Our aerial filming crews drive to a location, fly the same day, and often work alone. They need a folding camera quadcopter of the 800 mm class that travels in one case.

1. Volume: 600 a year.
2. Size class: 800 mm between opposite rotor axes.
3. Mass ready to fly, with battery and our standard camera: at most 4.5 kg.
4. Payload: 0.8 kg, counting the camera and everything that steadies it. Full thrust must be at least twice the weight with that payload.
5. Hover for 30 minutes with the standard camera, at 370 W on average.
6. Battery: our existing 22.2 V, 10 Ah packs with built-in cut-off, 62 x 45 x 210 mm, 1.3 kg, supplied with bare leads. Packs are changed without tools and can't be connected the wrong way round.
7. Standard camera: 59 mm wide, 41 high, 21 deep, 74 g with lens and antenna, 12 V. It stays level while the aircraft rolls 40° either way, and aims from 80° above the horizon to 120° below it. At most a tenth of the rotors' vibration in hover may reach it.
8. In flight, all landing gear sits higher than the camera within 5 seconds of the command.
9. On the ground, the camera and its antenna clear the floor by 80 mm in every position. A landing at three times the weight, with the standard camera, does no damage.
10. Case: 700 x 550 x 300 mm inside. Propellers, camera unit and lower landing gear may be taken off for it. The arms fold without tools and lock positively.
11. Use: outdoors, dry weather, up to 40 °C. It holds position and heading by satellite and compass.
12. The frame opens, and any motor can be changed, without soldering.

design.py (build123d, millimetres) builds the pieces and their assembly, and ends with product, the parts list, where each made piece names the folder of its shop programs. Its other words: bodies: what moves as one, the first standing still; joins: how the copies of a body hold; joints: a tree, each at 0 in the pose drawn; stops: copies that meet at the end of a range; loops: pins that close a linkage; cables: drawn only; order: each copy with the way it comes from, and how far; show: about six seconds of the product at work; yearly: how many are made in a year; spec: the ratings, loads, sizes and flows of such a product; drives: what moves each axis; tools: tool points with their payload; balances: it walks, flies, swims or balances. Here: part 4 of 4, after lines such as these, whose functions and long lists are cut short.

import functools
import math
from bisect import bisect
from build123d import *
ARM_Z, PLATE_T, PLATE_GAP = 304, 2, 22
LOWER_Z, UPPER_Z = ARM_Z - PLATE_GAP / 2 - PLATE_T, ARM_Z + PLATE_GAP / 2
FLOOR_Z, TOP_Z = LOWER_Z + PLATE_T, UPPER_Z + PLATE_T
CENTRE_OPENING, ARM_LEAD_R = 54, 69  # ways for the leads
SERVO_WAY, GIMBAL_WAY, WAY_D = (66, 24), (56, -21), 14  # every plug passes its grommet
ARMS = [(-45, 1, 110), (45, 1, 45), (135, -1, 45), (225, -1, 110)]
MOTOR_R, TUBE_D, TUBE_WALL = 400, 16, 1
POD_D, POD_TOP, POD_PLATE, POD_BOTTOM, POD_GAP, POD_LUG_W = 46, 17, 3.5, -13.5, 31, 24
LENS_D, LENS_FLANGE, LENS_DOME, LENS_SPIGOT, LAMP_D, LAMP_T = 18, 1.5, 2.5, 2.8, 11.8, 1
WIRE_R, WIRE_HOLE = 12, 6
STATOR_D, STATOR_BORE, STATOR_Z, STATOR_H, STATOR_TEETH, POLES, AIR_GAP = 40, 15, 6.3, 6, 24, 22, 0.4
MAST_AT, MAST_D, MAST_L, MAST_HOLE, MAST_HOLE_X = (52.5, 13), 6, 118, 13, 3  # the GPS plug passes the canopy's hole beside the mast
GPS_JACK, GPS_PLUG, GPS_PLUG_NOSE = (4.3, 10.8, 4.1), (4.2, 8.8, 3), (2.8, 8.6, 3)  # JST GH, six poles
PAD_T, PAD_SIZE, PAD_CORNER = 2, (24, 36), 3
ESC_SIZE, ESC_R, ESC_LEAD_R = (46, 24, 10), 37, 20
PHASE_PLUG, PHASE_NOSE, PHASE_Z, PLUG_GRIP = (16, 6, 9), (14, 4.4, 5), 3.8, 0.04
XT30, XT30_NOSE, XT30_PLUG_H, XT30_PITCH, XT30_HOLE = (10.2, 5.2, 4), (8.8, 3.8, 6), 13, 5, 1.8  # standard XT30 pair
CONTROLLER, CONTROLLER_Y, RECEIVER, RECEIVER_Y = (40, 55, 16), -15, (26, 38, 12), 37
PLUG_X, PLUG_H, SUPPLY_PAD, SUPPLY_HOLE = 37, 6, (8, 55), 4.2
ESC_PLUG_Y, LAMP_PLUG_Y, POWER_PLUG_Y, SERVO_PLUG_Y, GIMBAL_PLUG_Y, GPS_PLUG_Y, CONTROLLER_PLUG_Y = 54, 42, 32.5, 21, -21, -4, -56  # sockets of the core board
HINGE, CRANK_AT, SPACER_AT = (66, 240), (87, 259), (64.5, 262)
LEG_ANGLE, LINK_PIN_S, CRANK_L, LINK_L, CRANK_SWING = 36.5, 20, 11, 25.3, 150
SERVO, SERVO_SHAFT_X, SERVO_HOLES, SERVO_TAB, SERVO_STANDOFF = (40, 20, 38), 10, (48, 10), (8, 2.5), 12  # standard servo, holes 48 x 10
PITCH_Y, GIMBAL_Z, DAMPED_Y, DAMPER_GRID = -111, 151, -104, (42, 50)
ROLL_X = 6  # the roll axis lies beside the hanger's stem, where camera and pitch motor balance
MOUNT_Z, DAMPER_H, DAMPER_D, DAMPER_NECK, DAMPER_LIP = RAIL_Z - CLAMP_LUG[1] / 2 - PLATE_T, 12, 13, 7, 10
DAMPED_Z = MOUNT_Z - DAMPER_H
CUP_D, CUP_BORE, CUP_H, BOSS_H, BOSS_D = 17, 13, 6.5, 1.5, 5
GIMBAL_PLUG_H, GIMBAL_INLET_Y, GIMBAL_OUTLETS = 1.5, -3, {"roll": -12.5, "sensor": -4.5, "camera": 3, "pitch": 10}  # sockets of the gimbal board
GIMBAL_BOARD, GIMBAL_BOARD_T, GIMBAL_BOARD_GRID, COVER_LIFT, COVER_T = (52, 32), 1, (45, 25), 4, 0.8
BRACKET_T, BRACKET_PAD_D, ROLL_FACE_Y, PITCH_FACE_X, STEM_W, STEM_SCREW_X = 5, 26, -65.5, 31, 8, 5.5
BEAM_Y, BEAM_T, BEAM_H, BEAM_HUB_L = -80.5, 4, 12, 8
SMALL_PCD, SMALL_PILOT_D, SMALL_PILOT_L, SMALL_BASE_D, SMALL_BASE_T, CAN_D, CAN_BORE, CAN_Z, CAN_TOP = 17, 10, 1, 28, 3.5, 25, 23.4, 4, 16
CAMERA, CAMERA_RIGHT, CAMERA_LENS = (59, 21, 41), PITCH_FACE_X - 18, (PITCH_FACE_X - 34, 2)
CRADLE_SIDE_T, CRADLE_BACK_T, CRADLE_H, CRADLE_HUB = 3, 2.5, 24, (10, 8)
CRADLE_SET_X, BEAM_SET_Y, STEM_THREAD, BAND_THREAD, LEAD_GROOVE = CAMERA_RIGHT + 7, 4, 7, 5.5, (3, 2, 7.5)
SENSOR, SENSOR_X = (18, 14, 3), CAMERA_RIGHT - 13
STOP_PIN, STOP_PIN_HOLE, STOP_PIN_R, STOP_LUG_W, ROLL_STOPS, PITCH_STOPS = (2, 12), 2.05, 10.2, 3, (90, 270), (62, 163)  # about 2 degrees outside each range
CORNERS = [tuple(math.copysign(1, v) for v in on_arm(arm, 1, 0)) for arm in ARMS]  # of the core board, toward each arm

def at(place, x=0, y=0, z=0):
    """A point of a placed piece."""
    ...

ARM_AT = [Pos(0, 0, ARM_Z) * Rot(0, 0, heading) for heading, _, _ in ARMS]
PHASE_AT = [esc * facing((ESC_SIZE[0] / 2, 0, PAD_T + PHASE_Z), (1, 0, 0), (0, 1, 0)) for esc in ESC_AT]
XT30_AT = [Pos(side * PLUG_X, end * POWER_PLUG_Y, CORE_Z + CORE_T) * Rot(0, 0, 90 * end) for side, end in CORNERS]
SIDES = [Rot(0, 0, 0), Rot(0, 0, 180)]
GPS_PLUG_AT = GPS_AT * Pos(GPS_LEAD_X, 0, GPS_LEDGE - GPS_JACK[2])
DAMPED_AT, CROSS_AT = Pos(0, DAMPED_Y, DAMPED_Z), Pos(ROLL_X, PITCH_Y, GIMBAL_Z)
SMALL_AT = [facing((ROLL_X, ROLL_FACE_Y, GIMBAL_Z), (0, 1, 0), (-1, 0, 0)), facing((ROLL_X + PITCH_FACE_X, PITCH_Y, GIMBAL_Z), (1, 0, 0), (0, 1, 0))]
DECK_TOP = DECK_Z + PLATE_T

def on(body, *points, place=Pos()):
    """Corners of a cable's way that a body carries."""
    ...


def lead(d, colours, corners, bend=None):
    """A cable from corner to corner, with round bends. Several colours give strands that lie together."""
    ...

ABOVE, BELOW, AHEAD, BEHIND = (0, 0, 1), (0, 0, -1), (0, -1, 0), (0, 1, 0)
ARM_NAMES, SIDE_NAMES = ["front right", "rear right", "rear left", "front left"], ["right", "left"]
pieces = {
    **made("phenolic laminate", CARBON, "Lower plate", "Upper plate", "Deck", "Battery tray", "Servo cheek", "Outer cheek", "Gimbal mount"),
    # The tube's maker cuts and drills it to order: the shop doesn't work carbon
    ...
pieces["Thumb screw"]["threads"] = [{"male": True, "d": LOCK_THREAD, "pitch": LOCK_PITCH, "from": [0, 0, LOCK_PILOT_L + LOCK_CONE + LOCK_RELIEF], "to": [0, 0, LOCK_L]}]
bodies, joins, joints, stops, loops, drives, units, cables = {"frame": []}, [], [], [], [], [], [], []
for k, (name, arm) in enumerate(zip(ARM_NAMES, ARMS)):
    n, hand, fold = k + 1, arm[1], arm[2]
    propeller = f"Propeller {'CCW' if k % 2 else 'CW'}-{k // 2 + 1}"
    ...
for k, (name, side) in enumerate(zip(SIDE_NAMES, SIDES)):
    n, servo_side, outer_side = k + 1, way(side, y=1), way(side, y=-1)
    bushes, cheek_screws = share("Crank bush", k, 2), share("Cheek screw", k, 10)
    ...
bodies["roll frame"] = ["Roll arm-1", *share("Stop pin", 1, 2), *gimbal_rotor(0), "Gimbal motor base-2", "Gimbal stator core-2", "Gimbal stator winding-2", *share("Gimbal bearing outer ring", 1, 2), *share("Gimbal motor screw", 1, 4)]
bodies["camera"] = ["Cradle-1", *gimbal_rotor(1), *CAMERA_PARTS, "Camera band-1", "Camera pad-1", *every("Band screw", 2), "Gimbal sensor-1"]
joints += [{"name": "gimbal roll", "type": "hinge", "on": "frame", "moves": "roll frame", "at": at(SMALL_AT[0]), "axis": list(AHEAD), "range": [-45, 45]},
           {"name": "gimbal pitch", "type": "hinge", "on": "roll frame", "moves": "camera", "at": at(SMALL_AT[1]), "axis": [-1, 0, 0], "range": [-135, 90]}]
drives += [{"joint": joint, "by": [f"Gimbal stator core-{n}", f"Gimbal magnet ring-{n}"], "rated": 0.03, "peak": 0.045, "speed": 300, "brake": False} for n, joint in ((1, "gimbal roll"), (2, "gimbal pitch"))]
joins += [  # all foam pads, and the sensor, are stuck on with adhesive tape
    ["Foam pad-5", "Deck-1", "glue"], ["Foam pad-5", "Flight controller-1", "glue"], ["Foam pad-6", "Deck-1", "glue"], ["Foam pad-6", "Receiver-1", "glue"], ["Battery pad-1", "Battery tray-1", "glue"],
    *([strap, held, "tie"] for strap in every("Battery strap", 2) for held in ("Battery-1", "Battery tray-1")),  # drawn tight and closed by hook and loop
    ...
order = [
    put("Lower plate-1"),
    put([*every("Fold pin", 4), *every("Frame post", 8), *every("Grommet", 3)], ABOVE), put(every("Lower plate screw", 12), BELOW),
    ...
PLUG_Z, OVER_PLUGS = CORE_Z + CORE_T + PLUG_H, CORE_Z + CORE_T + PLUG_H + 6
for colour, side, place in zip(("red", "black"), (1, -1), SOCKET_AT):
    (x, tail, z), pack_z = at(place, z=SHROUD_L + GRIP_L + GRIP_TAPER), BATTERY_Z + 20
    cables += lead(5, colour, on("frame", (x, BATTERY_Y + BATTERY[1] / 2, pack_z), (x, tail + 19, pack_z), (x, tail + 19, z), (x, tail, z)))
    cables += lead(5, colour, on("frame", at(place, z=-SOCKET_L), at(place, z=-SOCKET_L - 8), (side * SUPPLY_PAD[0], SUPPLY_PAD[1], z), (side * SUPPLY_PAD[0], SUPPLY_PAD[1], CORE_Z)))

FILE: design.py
for name, (_, hand, _), (side, end), place, socket, phases in zip(ARM_NAMES, ARMS, CORNERS, ARM_AT, XT30_AT, PHASE_AT):
    arm, esc_top, esc_end, phase_z = f"{name} arm", FLOOR_Z + PAD_T + ESC_SIZE[2] - ARM_Z, ESC_R + ESC_SIZE[0] / 2, phases.position.Z - ARM_Z
    plug_x, thin = side * PLUG_X, side * end  # thin: the side of the grommet that the thin leads take
    for colour, pole, y in (("red", 1, -thin), ("black", -1, -3.7 * thin)):
        top, over = XT30[2] + XT30_PLUG_H, XT30[2] + XT30_PLUG_H + 10
        cables += lead(2.5, colour, on("frame", (ESC_LEAD_R, y, esc_top), (ESC_LEAD_R, y, 9.5), (ARM_LEAD_R - 0.5, y, 6), (ARM_LEAD_R - 0.5, y, socket.position.Z + over - ARM_Z), place=place) + on(
            "frame", (pole * XT30_PITCH / 2, 0, over), (pole * XT30_PITCH / 2, 0, top), place=socket), bend=7.5)
    # A full turn of the phases between speed controller and arm root is the slack for folding
    cables += lead(2, "black red yellow", on("frame", (esc_end + PHASE_PLUG[2], 0, phase_z), (77.4, 0, phase_z), (77.4, -hand * 15.5, -3), place=place) + on(
        arm, (62.3, -hand * 15.5, 0), (62.3, 0, 0.4), (MOTOR_R - WIRE_R, 0, -0.5), (MOTOR_R - WIRE_R, 0, POD_TOP + STATOR_Z - 1.2), place=place), bend=7.5)
    cables += lead(1.4, "white", on("frame", (plug_x, end * ESC_PLUG_Y, PLUG_Z), (plug_x, end * ESC_PLUG_Y, OVER_PLUGS)) + on(
        "frame", (ARM_LEAD_R + 2, thin * 3.2, OVER_PLUGS - ARM_Z), (ARM_LEAD_R + 2, thin * 3.2, 7), (esc_end - 2, thin * 10, 7), (esc_end - 2, thin * 10, esc_top), place=place))
    cables += lead(0.9, "red black", on("frame", (plug_x, end * LAMP_PLUG_Y, PLUG_Z), (plug_x, end * LAMP_PLUG_Y, OVER_PLUGS + 2)) + on(
        "frame", (ARM_LEAD_R - 2, thin * 2.4, OVER_PLUGS + 2 - ARM_Z), (ARM_LEAD_R - 2, thin * 2.4, 4), (ARM_LEAD_R - 1, -hand * 24, 5), (77, -hand * 24, 4), place=place) + on(
        arm, (77, -hand * 1.5, 3.8), (MOTOR_R - 45, -hand * 1.5, 3.8), (MOTOR_R - 30, -hand * 4.5, 0), (MOTOR_R, -hand * 4.5, 0), (MOTOR_R + POD_D / 2 - LENS_SPIGOT, -hand * 3.5, 0), place=place))

for side in SIDES:
    x, y = SERVO_WAY
    cables += lead(1.2, "red black brown", on("frame", (PLUG_X, SERVO_PLUG_Y, PLUG_Z), (PLUG_X, SERVO_PLUG_Y, OVER_PLUGS), (x, y, OVER_PLUGS), (x, y, 272.5), (104, 40, 272.5), (116, 48, 284),
                                              (116, 48, CRANK_AT[1]), (CRANK_AT[0] + SERVO[0] / 2 - SERVO_SHAFT_X, 48, CRANK_AT[1]), place=side))

UNIT_Z, MAST_LEAD_X = DECK_TOP + PAD_T + 7, MAST_AT[0] + MAST_D / 2 + 1.7
cables += lead(3.5, "black", on("frame", (0, CONTROLLER_PLUG_Y, PLUG_Z), (0, CONTROLLER_PLUG_Y, UNIT_Z), (0, CONTROLLER_Y - CONTROLLER[1] / 2, UNIT_Z)))
cables += lead(2, "black", on("frame", (RECEIVER[0] / 2, 22, UNIT_Z), (28, 22, UNIT_Z), (28, 2, UNIT_Z), (CONTROLLER[0] / 2, 2, UNIT_Z)))
for side in (1, -1):  # the receiver's two antennas
    cables += lead(1.2, "grey", on("frame", *((side * x, y, z) for x, y, z in ((RECEIVER[0] / 2, 26, UNIT_Z), (62, 26, UNIT_Z), (88, 10, TOP_Z + 6), (99, -18, TOP_Z + 1), (98.5, -32, TOP_Z - 1), (98.5, -66, TOP_Z - 1), (113, -70, TOP_Z - 1)))))
cables += lead(2.6, "black", on("frame", at(GPS_PLUG_AT, z=-GPS_PLUG[2]), at(GPS_PLUG_AT, z=-15), (MAST_LEAD_X, MAST_AT[1], 390), (MAST_LEAD_X, MAST_AT[1], 346), (MAST_LEAD_X, GPS_PLUG_Y - 3, 341),
                                (PLUG_X, GPS_PLUG_Y, 341), (PLUG_X, GPS_PLUG_Y, PLUG_Z)))

INLET_Y, OUTLET_Y, OUTLET_Z = DAMPED_Y + GIMBAL_INLET_Y, DAMPED_Y + GIMBAL_BOARD[1] / 2, DAMPED_Z + BOSS_H + GIMBAL_BOARD_T + GIMBAL_PLUG_H
cables += lead(1.1, "white white white white", on("frame", (PLUG_X, GIMBAL_PLUG_Y, PLUG_Z), (PLUG_X, GIMBAL_PLUG_Y, OVER_PLUGS + 3), (*GIMBAL_WAY, OVER_PLUGS + 3), (*GIMBAL_WAY, LOWER_Z - 8), (50, -92, LOWER_Z - 8),
                                (63, INLET_Y, 246), (63, INLET_Y, OUTLET_Z), (GIMBAL_BOARD[0] / 2, INLET_Y, OUTLET_Z)))
GROOVE_Z, BEHIND_STEM = SMALL_BASE_T - LEAD_GROOVE[1] / 2, ROLL_FACE_Y + 9


def from_outlet(name):
    """From a socket of the gimbal board, over the tail of the damped plate and down behind the hanger."""
    x = GIMBAL_OUTLETS[name]
    return on("frame", (x, OUTLET_Y, OUTLET_Z), (x, BEHIND_STEM, OUTLET_Z), (x, BEHIND_STEM, DAMPED_Z - 10))


def to_beam(name, k):
    """Onward in a bow beside the hanger, which is the slack for rolling, to the top of the beam; k counts the leads."""
    y, z = BEAM_Y - 1.5 + 1.6 * k, GIMBAL_Z + BEAM_H / 2 + 2
    return from_outlet(name) + on("frame", (14 + 2 * k, BEHIND_STEM - 3, 188), place=Pos(ROLL_X, 0)) + on("roll frame", (14 + 2 * k, y, 180), (6, y, 170), (6, y, z), place=Pos(ROLL_X, 0))


cables += lead(1.5, "black", from_outlet("roll") + on("frame", (0, 32, GROOVE_Z), (0, LEAD_GROOVE[2], GROOVE_Z), place=SMALL_AT[0]))
cables += lead(1.5, "black", to_beam("pitch", 2) + on("roll frame", (ROLL_X + PITCH_FACE_X - 6, BEAM_Y + 1.7, GIMBAL_Z + 8)) + on(
    "roll frame", (17, 20, GROOVE_Z), (0, 20, GROOVE_Z), (0, LEAD_GROOVE[2], GROOVE_Z), place=SMALL_AT[1]))
LOOP_R, SENSOR_Y, SENSOR_LOOP_X, CAMERA_LOOP_X = STOP_PIN_R + 4, CAMERA[1] / 2 + CRADLE_BACK_T + 1.8, CAMERA_RIGHT + 6, CAMERA_RIGHT + 9
for k, (name, x, ending) in enumerate((("sensor", SENSOR_LOOP_X, [(SENSOR_LOOP_X, SENSOR_Y, -LOOP_R), (SENSOR_LOOP_X, SENSOR_Y, 0), (SENSOR_X + SENSOR[0] / 2, SENSOR_Y, 0)]),
                                       ("camera", CAMERA_LOOP_X, [(CAMERA_LOOP_X, 18, -16), (SENSOR_X + 4, 18, -16), (SENSOR_X + 4, CAMERA[1] / 2, -16)]))):
    # Each makes most of a turn round the pitch hub, outside its stop pins, as slack for the camera's tilt
    cables += lead(1.1, "black", to_beam(name, k) + on("roll frame", (x, BEAM_Y - PITCH_Y - 1.5 + 1.6 * k, 8), (x, LOOP_R, LOOP_R), (x, -LOOP_R, LOOP_R), place=CROSS_AT) + on(
        "camera", (x, -LOOP_R, ending[0][2]), *ending, place=CROSS_AT))


def rotors(turn):
    return {f"{name} rotor": turn for name in ARM_NAMES}


product = {
    "name": "QR folding carbon camera quadcopter",
    "yearly": 600,
    "pieces": pieces,
    "bodies": bodies,
    "joins": joins,
    "joints": joints,
    "stops": stops,
    "loops": loops,
    "drives": drives,
    "tools": [{"on": "Gimbal mount-1", "at": [0, DAMPED_Y, MOUNT_Z], "payload_kg": 0.8}],
    "balances": True,  # it flies
    "cables": cables,
    "order": order,
    "show": [{"move": rotors(720), "seconds": 1, "steady": True},
             {"move": {**rotors(2160), "right retract": CRANK_SWING, "left retract": CRANK_SWING}, "seconds": 1.6, "steady": True},
             {"move": {**rotors(3240), "gimbal pitch": -90, "gimbal roll": 25}, "seconds": 1.2, "steady": True},
             {"move": {**rotors(4320), "gimbal pitch": 30, "gimbal roll": -25}, "seconds": 1.2, "steady": True},
             {"move": {**rotors(5760), "gimbal pitch": 0, "gimbal roll": 0, "right retract": 0, "left retract": 0}, "seconds": 1.6, "steady": True}],
    "spec": {"size": [None, None, 460], "grams": 3900, "volts": 22.2, "watts": 370, "run_hours": 0.5,
             # Full thrust on an arm; a skid, the battery and the payload in a landing at 3 g
             "loads": [{"on": "Motor pod-1", "newtons": 27, "way": list(ABOVE)}, {"on": "T-joint-1", "newtons": 57, "way": list(ABOVE)},
                       {"on": "Battery-1", "newtons": 38, "way": list(BELOW)}, {"on": "Gimbal mount-1", "newtons": 24, "way": list(BELOW)}]},
}
